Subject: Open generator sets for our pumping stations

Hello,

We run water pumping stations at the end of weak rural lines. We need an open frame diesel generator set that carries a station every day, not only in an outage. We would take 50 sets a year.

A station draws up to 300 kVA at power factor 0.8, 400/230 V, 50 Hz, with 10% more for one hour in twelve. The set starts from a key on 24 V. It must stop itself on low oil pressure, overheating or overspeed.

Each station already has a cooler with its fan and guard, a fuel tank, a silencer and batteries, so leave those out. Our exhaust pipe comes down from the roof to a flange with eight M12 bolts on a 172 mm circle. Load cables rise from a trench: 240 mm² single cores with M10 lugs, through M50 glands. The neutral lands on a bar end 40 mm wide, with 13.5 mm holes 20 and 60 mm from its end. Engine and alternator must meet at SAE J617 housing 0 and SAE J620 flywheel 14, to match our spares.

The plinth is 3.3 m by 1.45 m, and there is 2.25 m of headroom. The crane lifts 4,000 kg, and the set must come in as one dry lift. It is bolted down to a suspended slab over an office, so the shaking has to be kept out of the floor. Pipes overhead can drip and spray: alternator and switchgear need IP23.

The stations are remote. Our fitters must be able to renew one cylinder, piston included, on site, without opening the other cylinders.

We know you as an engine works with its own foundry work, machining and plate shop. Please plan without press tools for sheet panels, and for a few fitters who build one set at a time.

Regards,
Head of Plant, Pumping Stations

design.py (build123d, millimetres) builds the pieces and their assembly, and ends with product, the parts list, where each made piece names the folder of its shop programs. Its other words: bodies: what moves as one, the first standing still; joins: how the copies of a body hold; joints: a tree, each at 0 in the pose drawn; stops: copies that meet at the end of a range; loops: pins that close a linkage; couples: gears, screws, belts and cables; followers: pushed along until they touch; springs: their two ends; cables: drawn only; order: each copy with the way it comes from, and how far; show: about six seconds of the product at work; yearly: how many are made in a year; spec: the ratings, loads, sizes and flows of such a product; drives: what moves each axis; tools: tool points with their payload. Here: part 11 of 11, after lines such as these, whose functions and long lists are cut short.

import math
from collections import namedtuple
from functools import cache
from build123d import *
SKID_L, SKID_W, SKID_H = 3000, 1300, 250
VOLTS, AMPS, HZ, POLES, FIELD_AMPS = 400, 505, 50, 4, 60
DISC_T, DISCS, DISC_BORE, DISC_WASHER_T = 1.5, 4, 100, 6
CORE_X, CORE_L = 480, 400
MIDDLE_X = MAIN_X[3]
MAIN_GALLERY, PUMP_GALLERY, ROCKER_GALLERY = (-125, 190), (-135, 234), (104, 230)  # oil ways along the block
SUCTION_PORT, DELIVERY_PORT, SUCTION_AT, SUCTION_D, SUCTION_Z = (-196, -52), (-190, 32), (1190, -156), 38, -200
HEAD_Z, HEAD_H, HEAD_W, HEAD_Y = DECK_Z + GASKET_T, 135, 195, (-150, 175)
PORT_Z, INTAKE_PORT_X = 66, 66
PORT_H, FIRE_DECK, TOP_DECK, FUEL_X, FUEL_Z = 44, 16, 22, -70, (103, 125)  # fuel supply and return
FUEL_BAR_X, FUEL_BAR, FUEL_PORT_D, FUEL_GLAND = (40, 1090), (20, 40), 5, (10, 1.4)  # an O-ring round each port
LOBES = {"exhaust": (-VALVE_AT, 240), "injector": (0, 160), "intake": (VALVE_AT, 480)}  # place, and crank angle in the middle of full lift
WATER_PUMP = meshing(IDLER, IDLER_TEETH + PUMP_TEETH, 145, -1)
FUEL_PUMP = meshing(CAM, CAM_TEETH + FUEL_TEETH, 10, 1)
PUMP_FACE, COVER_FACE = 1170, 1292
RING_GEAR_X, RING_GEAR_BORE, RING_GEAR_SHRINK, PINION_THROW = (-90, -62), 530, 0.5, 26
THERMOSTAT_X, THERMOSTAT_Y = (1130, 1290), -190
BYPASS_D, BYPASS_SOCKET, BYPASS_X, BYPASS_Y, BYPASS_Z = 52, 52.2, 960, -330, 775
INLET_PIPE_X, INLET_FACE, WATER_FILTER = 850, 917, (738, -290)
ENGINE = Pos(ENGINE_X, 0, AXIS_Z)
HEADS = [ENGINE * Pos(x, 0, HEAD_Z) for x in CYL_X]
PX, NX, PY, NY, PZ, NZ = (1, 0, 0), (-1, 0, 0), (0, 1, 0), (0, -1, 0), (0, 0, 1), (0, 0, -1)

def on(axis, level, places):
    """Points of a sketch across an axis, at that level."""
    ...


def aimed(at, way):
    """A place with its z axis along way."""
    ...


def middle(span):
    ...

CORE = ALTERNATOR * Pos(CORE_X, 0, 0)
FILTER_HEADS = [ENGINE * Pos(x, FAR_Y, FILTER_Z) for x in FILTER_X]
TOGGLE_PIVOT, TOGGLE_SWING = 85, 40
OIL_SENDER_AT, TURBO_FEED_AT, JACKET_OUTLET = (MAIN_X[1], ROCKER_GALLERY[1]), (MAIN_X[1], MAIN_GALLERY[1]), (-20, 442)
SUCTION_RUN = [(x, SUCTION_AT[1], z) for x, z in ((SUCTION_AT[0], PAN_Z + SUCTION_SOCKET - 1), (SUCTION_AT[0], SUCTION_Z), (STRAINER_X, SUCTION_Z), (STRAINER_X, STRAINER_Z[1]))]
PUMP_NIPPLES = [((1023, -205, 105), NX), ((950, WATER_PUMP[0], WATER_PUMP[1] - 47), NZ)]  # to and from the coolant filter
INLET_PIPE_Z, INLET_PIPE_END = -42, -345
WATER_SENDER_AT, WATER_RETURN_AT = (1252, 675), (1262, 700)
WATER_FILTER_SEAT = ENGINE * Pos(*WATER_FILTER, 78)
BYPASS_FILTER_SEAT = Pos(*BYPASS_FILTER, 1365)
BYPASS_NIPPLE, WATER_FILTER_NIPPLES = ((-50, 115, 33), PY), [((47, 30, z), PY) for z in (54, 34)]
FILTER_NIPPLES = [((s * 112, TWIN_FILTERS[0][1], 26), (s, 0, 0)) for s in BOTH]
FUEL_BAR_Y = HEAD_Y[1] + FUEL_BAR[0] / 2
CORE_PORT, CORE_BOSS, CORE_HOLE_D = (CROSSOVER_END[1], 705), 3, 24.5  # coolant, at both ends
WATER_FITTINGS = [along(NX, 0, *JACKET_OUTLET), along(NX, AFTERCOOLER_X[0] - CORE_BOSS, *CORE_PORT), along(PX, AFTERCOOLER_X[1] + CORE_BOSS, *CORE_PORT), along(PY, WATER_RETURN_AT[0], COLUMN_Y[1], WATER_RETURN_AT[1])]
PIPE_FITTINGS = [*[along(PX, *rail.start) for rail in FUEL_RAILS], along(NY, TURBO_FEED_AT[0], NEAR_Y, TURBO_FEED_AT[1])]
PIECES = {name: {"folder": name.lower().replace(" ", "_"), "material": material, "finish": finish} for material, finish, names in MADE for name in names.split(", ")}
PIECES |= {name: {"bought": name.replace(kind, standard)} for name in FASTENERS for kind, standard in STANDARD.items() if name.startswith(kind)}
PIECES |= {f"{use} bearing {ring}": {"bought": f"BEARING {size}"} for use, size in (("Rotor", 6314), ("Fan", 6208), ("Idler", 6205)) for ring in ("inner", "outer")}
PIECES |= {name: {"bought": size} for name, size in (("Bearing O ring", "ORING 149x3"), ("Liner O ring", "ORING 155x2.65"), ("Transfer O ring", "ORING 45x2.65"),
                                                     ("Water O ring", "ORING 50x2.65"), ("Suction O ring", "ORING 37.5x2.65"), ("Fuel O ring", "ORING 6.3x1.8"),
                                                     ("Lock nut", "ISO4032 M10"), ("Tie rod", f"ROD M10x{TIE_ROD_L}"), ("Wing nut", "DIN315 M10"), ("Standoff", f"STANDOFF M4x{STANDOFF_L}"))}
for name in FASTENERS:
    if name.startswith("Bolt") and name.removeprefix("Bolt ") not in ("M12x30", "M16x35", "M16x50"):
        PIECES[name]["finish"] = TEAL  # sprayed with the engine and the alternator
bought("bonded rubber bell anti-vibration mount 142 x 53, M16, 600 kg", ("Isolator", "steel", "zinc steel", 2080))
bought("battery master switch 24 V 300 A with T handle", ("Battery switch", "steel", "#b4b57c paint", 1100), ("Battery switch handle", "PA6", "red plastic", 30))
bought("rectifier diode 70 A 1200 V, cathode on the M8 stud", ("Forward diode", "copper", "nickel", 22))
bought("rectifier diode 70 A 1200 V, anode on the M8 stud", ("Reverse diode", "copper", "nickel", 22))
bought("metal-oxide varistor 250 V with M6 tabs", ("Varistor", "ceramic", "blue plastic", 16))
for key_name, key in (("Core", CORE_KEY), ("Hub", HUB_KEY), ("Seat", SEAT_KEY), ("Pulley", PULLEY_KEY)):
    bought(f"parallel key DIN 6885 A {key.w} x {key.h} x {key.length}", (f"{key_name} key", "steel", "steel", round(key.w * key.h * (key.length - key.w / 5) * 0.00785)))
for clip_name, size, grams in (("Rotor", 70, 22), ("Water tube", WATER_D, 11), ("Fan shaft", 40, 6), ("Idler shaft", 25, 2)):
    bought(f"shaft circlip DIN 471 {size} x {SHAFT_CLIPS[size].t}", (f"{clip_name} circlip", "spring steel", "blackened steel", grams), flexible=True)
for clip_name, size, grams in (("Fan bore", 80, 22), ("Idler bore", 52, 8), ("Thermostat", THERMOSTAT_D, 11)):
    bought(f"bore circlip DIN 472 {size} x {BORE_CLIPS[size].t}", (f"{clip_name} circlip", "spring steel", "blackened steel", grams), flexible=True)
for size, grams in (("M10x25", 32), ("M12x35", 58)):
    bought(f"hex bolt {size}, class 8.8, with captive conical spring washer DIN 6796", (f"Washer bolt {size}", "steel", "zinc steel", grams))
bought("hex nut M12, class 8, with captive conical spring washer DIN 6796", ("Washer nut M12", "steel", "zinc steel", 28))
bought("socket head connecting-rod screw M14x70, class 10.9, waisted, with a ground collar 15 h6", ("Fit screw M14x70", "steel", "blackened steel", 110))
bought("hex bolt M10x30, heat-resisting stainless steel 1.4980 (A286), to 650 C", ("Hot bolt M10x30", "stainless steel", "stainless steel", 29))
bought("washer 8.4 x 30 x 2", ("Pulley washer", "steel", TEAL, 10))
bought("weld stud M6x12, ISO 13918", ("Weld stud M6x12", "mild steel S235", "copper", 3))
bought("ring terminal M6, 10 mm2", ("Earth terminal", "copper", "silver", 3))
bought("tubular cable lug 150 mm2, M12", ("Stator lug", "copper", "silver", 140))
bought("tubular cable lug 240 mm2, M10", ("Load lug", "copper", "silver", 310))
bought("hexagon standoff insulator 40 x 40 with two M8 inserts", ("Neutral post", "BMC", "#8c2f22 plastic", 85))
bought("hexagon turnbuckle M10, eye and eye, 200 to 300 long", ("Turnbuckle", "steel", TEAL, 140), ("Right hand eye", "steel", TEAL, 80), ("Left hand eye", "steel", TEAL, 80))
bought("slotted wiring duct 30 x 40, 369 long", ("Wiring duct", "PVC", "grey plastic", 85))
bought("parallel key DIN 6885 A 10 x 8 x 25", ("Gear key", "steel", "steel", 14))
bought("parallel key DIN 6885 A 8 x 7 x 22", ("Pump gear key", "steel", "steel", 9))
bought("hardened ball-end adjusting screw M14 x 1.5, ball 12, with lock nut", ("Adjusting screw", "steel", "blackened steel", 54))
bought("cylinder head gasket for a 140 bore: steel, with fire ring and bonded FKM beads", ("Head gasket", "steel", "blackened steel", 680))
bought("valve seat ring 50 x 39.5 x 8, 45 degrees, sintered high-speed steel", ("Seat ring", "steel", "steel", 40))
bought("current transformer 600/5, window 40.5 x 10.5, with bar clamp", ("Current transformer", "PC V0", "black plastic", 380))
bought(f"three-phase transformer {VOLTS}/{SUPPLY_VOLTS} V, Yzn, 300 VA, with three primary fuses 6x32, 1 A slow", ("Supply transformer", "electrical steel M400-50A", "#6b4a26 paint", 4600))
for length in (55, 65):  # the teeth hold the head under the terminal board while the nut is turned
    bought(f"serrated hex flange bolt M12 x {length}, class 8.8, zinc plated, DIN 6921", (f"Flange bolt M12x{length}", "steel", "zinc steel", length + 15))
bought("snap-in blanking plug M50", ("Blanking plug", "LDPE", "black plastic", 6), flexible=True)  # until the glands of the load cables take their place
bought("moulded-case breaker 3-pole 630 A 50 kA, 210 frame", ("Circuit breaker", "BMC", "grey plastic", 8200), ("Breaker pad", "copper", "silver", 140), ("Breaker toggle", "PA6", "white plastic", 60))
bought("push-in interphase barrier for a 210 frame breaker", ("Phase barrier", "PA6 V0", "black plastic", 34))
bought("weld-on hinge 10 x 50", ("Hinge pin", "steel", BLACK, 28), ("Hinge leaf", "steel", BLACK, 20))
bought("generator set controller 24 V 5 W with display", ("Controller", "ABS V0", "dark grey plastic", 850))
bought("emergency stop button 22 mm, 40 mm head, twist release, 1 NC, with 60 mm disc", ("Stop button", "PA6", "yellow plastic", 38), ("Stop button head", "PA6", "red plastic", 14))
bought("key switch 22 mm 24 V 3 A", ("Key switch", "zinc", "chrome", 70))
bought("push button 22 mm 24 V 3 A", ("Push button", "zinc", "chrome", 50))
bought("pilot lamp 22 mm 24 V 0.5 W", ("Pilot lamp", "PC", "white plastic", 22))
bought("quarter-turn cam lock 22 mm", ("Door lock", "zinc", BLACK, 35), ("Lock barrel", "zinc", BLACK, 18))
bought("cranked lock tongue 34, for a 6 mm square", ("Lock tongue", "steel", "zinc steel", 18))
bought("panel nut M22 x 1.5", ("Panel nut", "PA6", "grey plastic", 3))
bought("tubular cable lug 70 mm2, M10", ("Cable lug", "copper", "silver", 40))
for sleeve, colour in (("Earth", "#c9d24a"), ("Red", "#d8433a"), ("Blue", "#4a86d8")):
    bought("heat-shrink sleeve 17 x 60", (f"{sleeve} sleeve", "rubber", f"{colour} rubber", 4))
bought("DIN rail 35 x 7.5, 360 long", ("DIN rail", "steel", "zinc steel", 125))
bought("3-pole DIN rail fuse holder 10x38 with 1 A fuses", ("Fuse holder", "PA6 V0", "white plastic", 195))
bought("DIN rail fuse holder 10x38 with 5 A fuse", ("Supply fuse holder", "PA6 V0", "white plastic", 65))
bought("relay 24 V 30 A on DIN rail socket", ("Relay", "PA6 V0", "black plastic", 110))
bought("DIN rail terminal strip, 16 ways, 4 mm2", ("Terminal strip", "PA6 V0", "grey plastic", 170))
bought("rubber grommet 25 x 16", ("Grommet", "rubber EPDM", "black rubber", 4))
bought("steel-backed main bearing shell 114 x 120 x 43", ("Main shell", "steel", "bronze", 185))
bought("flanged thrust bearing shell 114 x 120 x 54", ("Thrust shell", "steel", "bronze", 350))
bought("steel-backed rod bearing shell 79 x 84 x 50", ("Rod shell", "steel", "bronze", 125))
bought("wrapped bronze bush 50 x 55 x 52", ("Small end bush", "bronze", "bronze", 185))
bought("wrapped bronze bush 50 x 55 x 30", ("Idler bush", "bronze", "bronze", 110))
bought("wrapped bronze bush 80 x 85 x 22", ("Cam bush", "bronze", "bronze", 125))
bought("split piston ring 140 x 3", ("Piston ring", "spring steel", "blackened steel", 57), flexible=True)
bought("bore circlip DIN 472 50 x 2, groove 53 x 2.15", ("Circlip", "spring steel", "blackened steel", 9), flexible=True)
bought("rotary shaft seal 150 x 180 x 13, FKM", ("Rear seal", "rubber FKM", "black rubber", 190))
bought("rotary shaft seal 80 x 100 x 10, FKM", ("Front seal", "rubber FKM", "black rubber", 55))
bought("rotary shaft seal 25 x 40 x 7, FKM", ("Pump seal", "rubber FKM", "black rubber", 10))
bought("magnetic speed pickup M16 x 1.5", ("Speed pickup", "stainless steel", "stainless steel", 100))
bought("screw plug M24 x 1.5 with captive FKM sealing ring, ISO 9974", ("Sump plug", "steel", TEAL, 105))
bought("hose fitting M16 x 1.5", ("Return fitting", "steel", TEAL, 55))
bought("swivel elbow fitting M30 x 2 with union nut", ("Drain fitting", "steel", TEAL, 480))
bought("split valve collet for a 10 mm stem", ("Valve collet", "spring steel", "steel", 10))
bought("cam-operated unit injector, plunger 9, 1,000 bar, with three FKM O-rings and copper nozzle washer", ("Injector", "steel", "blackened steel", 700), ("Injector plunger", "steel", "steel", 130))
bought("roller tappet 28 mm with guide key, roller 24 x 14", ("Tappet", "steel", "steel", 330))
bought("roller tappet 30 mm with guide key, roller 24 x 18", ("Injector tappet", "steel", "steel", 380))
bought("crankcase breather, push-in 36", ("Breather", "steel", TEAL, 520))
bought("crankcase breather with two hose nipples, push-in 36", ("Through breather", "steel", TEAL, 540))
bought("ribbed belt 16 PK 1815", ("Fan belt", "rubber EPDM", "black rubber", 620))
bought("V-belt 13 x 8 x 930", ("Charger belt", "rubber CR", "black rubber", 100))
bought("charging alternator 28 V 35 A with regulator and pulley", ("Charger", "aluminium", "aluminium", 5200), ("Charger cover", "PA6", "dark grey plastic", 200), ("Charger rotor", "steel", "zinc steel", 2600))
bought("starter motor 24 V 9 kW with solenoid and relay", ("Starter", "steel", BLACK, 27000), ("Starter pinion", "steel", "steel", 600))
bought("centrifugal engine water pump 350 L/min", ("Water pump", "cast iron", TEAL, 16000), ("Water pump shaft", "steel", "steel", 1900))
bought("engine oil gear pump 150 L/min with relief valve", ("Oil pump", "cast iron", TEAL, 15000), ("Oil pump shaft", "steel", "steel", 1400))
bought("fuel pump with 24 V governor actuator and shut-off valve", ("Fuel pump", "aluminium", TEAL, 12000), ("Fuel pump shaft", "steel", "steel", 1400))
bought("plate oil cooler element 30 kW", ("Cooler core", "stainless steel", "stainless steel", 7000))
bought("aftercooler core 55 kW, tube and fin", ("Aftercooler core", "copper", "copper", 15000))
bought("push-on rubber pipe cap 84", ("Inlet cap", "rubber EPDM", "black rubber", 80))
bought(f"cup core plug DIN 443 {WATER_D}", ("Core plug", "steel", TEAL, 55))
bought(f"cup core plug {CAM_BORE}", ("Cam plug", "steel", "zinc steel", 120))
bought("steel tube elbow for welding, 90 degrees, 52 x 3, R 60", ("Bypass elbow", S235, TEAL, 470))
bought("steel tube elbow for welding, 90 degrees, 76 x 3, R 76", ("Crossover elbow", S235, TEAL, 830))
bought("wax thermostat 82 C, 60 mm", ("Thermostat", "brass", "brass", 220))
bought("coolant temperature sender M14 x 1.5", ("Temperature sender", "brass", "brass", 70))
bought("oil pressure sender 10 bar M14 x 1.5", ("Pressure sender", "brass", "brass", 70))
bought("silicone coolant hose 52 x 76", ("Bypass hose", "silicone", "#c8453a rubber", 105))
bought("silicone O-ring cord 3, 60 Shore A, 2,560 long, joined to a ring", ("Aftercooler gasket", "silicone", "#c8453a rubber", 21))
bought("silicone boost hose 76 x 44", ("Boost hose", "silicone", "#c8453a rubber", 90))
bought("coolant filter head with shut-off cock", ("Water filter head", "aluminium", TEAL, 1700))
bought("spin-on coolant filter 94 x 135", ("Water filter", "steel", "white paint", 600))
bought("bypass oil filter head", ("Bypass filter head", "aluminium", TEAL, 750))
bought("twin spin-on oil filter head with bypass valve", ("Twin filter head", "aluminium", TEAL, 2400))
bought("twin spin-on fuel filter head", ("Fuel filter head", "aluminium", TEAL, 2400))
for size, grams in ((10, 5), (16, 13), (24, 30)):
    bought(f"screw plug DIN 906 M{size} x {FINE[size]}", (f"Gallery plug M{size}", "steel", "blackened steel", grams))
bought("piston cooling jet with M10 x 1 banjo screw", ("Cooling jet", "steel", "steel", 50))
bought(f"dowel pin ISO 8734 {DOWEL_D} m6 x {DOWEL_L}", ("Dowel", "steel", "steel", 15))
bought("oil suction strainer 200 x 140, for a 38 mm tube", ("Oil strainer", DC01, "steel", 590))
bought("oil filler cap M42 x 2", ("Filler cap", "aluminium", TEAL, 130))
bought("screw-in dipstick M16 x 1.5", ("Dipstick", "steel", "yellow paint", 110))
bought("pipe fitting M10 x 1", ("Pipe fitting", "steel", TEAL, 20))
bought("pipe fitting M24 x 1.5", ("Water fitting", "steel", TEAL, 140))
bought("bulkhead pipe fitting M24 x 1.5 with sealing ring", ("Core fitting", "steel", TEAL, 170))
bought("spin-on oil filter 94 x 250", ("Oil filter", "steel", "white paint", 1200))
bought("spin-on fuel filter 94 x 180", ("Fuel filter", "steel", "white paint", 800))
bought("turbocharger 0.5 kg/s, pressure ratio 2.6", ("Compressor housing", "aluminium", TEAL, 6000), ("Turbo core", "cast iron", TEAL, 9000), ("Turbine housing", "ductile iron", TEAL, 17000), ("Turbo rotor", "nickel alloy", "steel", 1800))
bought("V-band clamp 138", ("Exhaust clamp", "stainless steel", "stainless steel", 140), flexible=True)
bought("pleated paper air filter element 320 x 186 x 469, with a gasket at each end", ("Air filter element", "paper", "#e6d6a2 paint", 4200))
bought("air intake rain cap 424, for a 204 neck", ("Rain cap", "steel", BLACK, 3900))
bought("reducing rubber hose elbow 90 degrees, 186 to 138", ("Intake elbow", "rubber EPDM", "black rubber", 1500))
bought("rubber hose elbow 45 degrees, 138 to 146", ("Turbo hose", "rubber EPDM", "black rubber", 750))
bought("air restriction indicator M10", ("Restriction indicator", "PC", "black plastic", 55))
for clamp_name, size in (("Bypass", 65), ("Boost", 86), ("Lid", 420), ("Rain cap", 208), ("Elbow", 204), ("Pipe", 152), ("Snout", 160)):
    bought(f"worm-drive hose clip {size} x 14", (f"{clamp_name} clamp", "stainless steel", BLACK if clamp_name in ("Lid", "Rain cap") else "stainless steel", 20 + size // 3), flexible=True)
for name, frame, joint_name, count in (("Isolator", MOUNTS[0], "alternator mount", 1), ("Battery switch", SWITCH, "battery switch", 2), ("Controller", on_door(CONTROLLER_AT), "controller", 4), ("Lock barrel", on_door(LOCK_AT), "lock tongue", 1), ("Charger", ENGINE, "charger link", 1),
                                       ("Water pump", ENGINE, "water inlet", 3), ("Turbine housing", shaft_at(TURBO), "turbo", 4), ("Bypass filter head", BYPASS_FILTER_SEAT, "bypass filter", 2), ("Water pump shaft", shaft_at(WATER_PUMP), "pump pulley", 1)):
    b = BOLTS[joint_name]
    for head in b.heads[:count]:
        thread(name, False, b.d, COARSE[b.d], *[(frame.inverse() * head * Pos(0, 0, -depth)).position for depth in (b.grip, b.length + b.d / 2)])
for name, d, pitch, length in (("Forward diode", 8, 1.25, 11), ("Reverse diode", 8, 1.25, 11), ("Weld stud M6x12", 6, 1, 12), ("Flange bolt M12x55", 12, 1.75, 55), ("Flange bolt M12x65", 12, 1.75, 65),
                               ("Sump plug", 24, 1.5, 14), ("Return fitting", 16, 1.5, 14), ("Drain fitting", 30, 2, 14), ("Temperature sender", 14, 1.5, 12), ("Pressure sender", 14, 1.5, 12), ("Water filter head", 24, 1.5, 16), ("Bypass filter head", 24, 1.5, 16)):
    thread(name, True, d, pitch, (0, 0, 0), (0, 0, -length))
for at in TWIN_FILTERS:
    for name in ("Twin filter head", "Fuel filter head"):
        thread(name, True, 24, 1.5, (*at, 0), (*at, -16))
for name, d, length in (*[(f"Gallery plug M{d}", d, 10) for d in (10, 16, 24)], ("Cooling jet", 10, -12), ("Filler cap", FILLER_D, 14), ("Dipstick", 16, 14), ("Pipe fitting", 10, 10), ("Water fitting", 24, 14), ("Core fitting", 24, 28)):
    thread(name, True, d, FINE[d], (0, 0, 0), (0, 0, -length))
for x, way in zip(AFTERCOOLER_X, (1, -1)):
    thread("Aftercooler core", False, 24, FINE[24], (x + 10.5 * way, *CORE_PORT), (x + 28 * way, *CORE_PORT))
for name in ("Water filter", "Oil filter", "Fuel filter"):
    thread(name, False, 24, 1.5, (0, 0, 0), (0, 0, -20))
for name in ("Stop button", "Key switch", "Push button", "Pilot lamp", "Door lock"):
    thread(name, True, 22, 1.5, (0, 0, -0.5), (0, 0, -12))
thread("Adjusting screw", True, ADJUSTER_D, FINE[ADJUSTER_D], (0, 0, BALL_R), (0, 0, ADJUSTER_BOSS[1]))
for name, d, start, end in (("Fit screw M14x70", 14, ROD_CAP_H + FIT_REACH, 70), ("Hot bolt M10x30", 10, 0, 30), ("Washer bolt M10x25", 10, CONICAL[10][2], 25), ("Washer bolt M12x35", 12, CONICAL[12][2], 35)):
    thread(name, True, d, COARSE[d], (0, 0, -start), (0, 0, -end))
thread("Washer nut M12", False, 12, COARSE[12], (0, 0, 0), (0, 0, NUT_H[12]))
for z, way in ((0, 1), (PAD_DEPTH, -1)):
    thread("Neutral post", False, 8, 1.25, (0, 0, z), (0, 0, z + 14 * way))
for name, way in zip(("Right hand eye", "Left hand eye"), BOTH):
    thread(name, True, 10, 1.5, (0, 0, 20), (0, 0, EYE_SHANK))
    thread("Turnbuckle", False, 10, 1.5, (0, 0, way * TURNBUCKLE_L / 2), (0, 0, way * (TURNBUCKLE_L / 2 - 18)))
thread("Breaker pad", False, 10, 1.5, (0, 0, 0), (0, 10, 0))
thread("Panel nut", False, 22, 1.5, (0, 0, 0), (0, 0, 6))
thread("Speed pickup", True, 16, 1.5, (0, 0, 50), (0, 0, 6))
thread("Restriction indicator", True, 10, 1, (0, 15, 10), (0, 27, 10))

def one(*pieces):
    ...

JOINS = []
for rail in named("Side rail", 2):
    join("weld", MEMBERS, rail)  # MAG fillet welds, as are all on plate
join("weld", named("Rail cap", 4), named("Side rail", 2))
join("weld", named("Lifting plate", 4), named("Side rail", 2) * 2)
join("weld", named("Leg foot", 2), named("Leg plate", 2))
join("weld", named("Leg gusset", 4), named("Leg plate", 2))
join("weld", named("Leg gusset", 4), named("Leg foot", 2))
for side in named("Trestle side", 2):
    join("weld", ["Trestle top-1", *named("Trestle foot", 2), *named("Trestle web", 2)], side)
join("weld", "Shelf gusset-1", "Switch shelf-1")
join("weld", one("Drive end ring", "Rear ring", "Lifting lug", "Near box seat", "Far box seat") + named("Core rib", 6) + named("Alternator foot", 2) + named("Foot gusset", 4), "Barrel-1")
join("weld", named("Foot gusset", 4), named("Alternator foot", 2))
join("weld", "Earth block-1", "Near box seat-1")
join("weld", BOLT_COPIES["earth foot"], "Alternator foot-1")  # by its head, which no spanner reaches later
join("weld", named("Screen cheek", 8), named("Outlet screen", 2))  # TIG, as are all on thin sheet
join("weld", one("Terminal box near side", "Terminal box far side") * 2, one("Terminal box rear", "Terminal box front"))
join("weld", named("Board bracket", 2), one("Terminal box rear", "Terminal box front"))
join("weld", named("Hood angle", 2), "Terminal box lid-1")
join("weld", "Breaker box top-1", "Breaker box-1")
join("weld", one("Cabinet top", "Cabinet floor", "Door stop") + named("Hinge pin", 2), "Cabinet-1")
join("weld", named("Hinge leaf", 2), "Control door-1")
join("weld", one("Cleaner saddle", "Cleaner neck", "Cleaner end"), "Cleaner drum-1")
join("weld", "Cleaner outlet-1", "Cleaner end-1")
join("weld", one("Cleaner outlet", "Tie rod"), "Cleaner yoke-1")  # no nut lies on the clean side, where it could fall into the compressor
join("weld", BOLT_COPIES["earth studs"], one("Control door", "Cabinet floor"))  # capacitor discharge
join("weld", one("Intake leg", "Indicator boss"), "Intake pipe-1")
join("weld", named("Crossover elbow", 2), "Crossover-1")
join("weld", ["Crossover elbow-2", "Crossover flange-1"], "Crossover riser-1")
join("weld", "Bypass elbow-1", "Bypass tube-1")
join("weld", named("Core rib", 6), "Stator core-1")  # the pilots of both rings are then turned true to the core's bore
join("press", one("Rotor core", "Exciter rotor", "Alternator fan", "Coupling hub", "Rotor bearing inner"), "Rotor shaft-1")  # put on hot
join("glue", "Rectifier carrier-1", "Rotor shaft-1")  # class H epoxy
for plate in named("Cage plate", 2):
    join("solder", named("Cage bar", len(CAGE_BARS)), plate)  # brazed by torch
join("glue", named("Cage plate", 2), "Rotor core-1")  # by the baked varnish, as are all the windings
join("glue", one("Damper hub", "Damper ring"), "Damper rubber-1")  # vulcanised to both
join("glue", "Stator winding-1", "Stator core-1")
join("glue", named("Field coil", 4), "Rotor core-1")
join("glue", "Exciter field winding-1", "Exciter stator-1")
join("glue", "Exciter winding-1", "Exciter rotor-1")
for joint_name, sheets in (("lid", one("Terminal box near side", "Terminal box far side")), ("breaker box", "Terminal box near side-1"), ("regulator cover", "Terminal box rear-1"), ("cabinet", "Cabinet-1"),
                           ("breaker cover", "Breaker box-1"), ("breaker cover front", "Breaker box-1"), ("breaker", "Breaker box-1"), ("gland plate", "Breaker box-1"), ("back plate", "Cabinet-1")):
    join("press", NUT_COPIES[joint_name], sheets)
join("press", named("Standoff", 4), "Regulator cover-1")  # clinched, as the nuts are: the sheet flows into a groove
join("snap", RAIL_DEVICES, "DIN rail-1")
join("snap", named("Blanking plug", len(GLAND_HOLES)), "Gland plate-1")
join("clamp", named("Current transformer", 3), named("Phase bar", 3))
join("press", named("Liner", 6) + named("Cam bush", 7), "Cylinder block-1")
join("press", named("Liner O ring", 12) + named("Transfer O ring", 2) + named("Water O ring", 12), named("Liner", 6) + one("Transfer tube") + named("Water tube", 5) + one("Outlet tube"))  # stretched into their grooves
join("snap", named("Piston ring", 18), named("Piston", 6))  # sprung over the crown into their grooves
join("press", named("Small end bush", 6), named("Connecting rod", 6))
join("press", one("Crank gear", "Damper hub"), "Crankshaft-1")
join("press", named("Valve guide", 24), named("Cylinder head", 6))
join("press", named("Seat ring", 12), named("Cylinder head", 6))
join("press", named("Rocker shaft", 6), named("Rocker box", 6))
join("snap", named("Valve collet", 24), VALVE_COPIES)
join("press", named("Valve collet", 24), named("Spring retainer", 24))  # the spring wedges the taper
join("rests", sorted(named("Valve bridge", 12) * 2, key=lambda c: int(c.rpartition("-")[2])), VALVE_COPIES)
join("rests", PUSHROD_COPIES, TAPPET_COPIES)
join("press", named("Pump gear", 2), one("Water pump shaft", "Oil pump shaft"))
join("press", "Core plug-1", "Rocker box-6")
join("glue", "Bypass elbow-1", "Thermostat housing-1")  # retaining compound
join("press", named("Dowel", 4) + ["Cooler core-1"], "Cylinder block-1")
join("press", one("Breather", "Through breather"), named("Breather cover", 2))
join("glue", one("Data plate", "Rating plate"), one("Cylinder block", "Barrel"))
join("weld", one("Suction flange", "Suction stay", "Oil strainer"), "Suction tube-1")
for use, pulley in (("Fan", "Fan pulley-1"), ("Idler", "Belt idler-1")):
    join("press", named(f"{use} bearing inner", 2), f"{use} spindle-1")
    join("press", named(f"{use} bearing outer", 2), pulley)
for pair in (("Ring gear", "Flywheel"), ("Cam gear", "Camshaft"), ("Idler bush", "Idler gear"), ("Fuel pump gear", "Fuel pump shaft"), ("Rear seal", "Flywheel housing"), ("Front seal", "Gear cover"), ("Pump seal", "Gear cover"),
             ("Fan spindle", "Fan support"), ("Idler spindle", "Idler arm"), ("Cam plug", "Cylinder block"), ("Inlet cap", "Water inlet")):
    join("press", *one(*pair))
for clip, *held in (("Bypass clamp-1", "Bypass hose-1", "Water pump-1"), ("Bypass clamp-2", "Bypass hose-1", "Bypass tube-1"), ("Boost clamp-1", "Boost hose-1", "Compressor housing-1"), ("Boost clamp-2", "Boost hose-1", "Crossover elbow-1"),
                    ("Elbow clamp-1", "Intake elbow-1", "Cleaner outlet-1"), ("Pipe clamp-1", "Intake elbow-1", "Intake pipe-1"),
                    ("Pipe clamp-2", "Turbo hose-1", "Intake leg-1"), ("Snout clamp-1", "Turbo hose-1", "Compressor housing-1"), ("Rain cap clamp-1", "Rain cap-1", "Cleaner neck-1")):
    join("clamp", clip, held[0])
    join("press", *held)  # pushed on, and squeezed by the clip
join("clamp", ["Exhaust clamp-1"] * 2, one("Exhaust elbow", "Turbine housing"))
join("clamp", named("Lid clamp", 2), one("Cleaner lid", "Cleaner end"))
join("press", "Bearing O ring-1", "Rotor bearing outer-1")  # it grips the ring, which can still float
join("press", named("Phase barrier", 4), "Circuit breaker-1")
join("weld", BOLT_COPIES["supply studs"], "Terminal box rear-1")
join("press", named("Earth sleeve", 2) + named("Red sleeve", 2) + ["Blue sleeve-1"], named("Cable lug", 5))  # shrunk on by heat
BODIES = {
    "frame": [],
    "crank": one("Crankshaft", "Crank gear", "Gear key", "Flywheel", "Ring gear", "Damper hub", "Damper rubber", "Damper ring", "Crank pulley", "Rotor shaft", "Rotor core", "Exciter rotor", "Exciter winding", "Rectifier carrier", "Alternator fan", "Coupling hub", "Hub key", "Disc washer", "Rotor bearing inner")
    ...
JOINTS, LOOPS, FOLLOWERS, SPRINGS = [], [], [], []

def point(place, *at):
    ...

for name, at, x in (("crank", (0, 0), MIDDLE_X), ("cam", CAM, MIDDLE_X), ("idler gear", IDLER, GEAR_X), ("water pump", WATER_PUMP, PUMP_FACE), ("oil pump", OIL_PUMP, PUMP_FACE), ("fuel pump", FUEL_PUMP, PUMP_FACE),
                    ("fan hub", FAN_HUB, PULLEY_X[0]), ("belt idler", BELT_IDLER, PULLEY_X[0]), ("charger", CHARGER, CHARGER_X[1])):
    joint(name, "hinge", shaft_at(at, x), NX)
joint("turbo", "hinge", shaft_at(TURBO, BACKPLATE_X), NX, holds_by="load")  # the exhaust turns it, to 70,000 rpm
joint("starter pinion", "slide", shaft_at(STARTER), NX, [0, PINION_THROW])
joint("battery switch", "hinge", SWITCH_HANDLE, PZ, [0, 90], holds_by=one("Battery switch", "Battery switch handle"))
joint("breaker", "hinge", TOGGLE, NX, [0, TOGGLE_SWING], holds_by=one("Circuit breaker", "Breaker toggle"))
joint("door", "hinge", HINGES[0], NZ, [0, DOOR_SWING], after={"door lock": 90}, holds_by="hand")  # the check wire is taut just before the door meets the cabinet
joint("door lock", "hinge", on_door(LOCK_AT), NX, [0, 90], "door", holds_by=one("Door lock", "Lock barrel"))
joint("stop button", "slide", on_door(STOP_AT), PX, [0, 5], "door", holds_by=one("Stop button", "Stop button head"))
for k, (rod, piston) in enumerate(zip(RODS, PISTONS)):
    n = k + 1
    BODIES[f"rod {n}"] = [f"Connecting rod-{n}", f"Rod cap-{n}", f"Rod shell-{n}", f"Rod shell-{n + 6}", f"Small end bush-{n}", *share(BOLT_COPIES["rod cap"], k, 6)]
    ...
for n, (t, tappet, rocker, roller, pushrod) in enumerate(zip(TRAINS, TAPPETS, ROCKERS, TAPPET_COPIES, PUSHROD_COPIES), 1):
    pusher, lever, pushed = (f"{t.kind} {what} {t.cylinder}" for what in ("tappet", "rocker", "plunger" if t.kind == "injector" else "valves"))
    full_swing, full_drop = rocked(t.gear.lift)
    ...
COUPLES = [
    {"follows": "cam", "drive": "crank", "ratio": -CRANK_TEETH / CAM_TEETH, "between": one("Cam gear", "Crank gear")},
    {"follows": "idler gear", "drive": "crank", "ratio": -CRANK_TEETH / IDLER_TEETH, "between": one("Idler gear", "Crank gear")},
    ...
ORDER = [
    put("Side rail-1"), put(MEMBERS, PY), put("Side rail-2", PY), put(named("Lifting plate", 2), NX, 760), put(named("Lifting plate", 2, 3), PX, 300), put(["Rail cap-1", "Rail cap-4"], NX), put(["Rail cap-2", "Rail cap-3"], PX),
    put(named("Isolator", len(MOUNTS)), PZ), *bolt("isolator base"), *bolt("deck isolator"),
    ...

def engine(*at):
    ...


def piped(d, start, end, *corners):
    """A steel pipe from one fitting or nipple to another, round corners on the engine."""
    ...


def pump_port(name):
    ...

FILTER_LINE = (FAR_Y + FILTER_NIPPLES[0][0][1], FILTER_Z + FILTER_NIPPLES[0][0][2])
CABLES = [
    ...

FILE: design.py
    piped(10, FILTER_HEADS[0] * aimed(*FILTER_NIPPLES[0]), BYPASS_FILTER_SEAT * aimed(*BYPASS_NIPPLE), (20, *FILTER_LINE), (20, FILTER_LINE[0], 400), (-83, 200, 520), (-83, -100, 738)),
    piped(16, *WATER_FITTINGS[:2], (-80, *JACKET_OUTLET), (-56, *CORE_PORT)),
    piped(16, *WATER_FITTINGS[2:], (1297, *CORE_PORT), (1297, 60, WATER_RETURN_AT[1]), (WATER_RETURN_AT[0], -40, WATER_RETURN_AT[1])),
    piped(6, ENGINE * aimed(*PUMP_NIPPLES[0]), WATER_FILTER_SEAT * aimed(*WATER_FILTER_NIPPLES[0]), (975, -205, 105), (940, -188, 105), (785, -188, 132)),
    piped(6, WATER_FILTER_SEAT * aimed(*WATER_FILTER_NIPPLES[1]), ENGINE * aimed(*PUMP_NIPPLES[1]), (785, -196, 112), (950, -196, 52), (950, WATER_PUMP[0], 52)),
    piped(10, FILTER_HEADS[1] * aimed(*FILTER_NIPPLES[1]), pump_port("inlet"), (898, *FILTER_LINE), (865, FUEL_PUMP[0], 70)),
    piped(8, pump_port("rail"), PIPE_FITTINGS[0], (1055, FUEL_PUMP[0], 420), (1226, 250, 470), (1226, 250, HEAD_Z + FUEL_Z[0]), (1226, FUEL_BAR_Y, HEAD_Z + FUEL_Z[0])),
    piped(8, PIPE_FITTINGS[1], pump_port("spill"), (1240, FUEL_BAR_Y, HEAD_Z + FUEL_Z[1]), *on("Y", FUEL_PUMP[0] + 30, [(1240, HEAD_Z + FUEL_Z[1]), (1240, 440), (1165, 330), (1165, 78)])),
]

# The set is delivered without cooler, fan, belt guard, silencer, tank and batteries: the installer fits them before it runs, and takes the caps off the water pipes.
product = {
    "name": "Open diesel generator set 350 kVA",
    "yearly": 50,

    "pieces": PIECES,
    "bodies": BODIES,
    "joins": JOINS,
    "joints": JOINTS,
    "stops": [{"joint": "stop button", "at": at, "between": one("Stop button head", "Stop button")} for at in (0, 5)]
    + [{"joint": "starter pinion", "at": at, "between": one("Starter pinion", "Starter")} for at in (0, PINION_THROW)]
    + [{"joint": "breaker", "at": at, "between": one("Breaker toggle", "Circuit breaker")} for at in (0, TOGGLE_SWING)]
    + [{"joint": "door", "at": 0, "between": one("Control door", "Door stop")}],
    "loops": LOOPS,
    "couples": COUPLES,
    "followers": FOLLOWERS,
    "springs": SPRINGS,
    "drives": [
        {"joint": "crank", "by": one("Liner", "Piston"), "rated": 1910, "peak": 2100, "speed": 9000, "brake": False},  # six cylinders, 300 kW at 1,500 rpm
        {"joint": "starter pinion", "by": one("Starter", "Starter pinion"), "rated": 150, "peak": 400, "speed": 500, "brake": False},  # the solenoid
    ],
    "tools": [{"on": "Rotor core-1", "at": point(CORE, CORE_L / 2, 0, 0), "payload_kg": 0}],
    "cables": CABLES,
    "order": ORDER,
    "show": [
        {"move": {"battery switch": 90}, "seconds": 0.6},
        {"move": {"starter pinion": PINION_THROW}, "seconds": 0.3},
        {"move": {"starter pinion": 0}, "seconds": 0.3},
        {"move": {"crank": 720, "turbo": 2160}, "seconds": 2.2, "steady": True},
        {"move": {"crank": 1440, "turbo": 4320, "breaker": TOGGLE_SWING}, "seconds": 2.2, "steady": True},
    ],
    "spec": {
        "size": [SKID_L, SKID_W, 2015],
        "grams": 3100000,
        "volts": VOLTS, "amps": AMPS, "hz": HZ, "watts": 280000, "ka": 4.2, "bil_kv": 6, "watts_lost": 19000, "cooling": "IC01", "ip": "IP23",
        "mates": [["Flywheel housing-1", "SAE housing 0"], ["Adaptor-1", "SAE adaptor 0"], ["Flywheel-1", "SAE flywheel 14"], [f"Coupling disc-{DISCS}", "SAE disc 14"], ["Neutral bar-1", "bar end 40"], ["Load lug-1", "lug M10"],
                  ["Gland plate-1", "gland hole M50"], ["Control door-1", "22 mm hole"], ["DIN rail-1", "DIN rail"], ["Cable lug-3", "lug M10"]],
        "swap": {"pull": PZ, "grip": "Lifting plate-1", "release": "anchor bolts", "live": False, "tools": True},  # the set is craned out on four shackles
        "loads": [{"joint": "crank", "newton_metres": 1910}],
        "flows": [
            {"of": "air", "bar": 1.6, "in": point(HEADS[0], INTAKE_PORT_X, HEAD_Y[1] - 5, PORT_Z), "out": point(HEADS[0], 0, 35, -12), "open": {"crank": LOBES["intake"][1]}, "shut": {"crank": 0}, "bore": 6},
            {"of": "exhaust gas", "bar": 1.5, "in": point(HEADS[0], 0, -35, -12), "out": point(HEADS[0], 0, HEAD_Y[0] + 5, PORT_Z), "open": {"crank": LOBES["exhaust"][1]}, "shut": {"crank": 0}, "bore": 6},
            {"of": "oil", "bar": 0.3, "in": engine(*SUCTION_RUN[-1]), "out": engine(PUMP_FACE - 10, *SUCTION_PORT), "bore": 25},
            {"of": "oil", "bar": 3.5, "in": engine(PUMP_FACE - 10, *DELIVERY_PORT), "out": engine(MIDDLE_X, *MAIN_GALLERY), "bore": 4},  # between the cooler's plates
            {"of": "water", "bar": 1, "in": engine(INLET_PIPE_X, INLET_PIPE_END + 10, INLET_PIPE_Z), "out": engine(middle(THERMOSTAT_X), THERMOSTAT_Y, BYPASS_Z), "bore": 10},
            {"of": "diesel", "bar": 12, "in": engine(FUEL_BAR_X[1], FUEL_BAR_Y, HEAD_Z + FUEL_Z[0]), "out": point(HEADS[-1], FUEL_X / 10, HEAD_Y[1] / 10, FUEL_Z[0]), "bore": 4},
        ],
    },
}
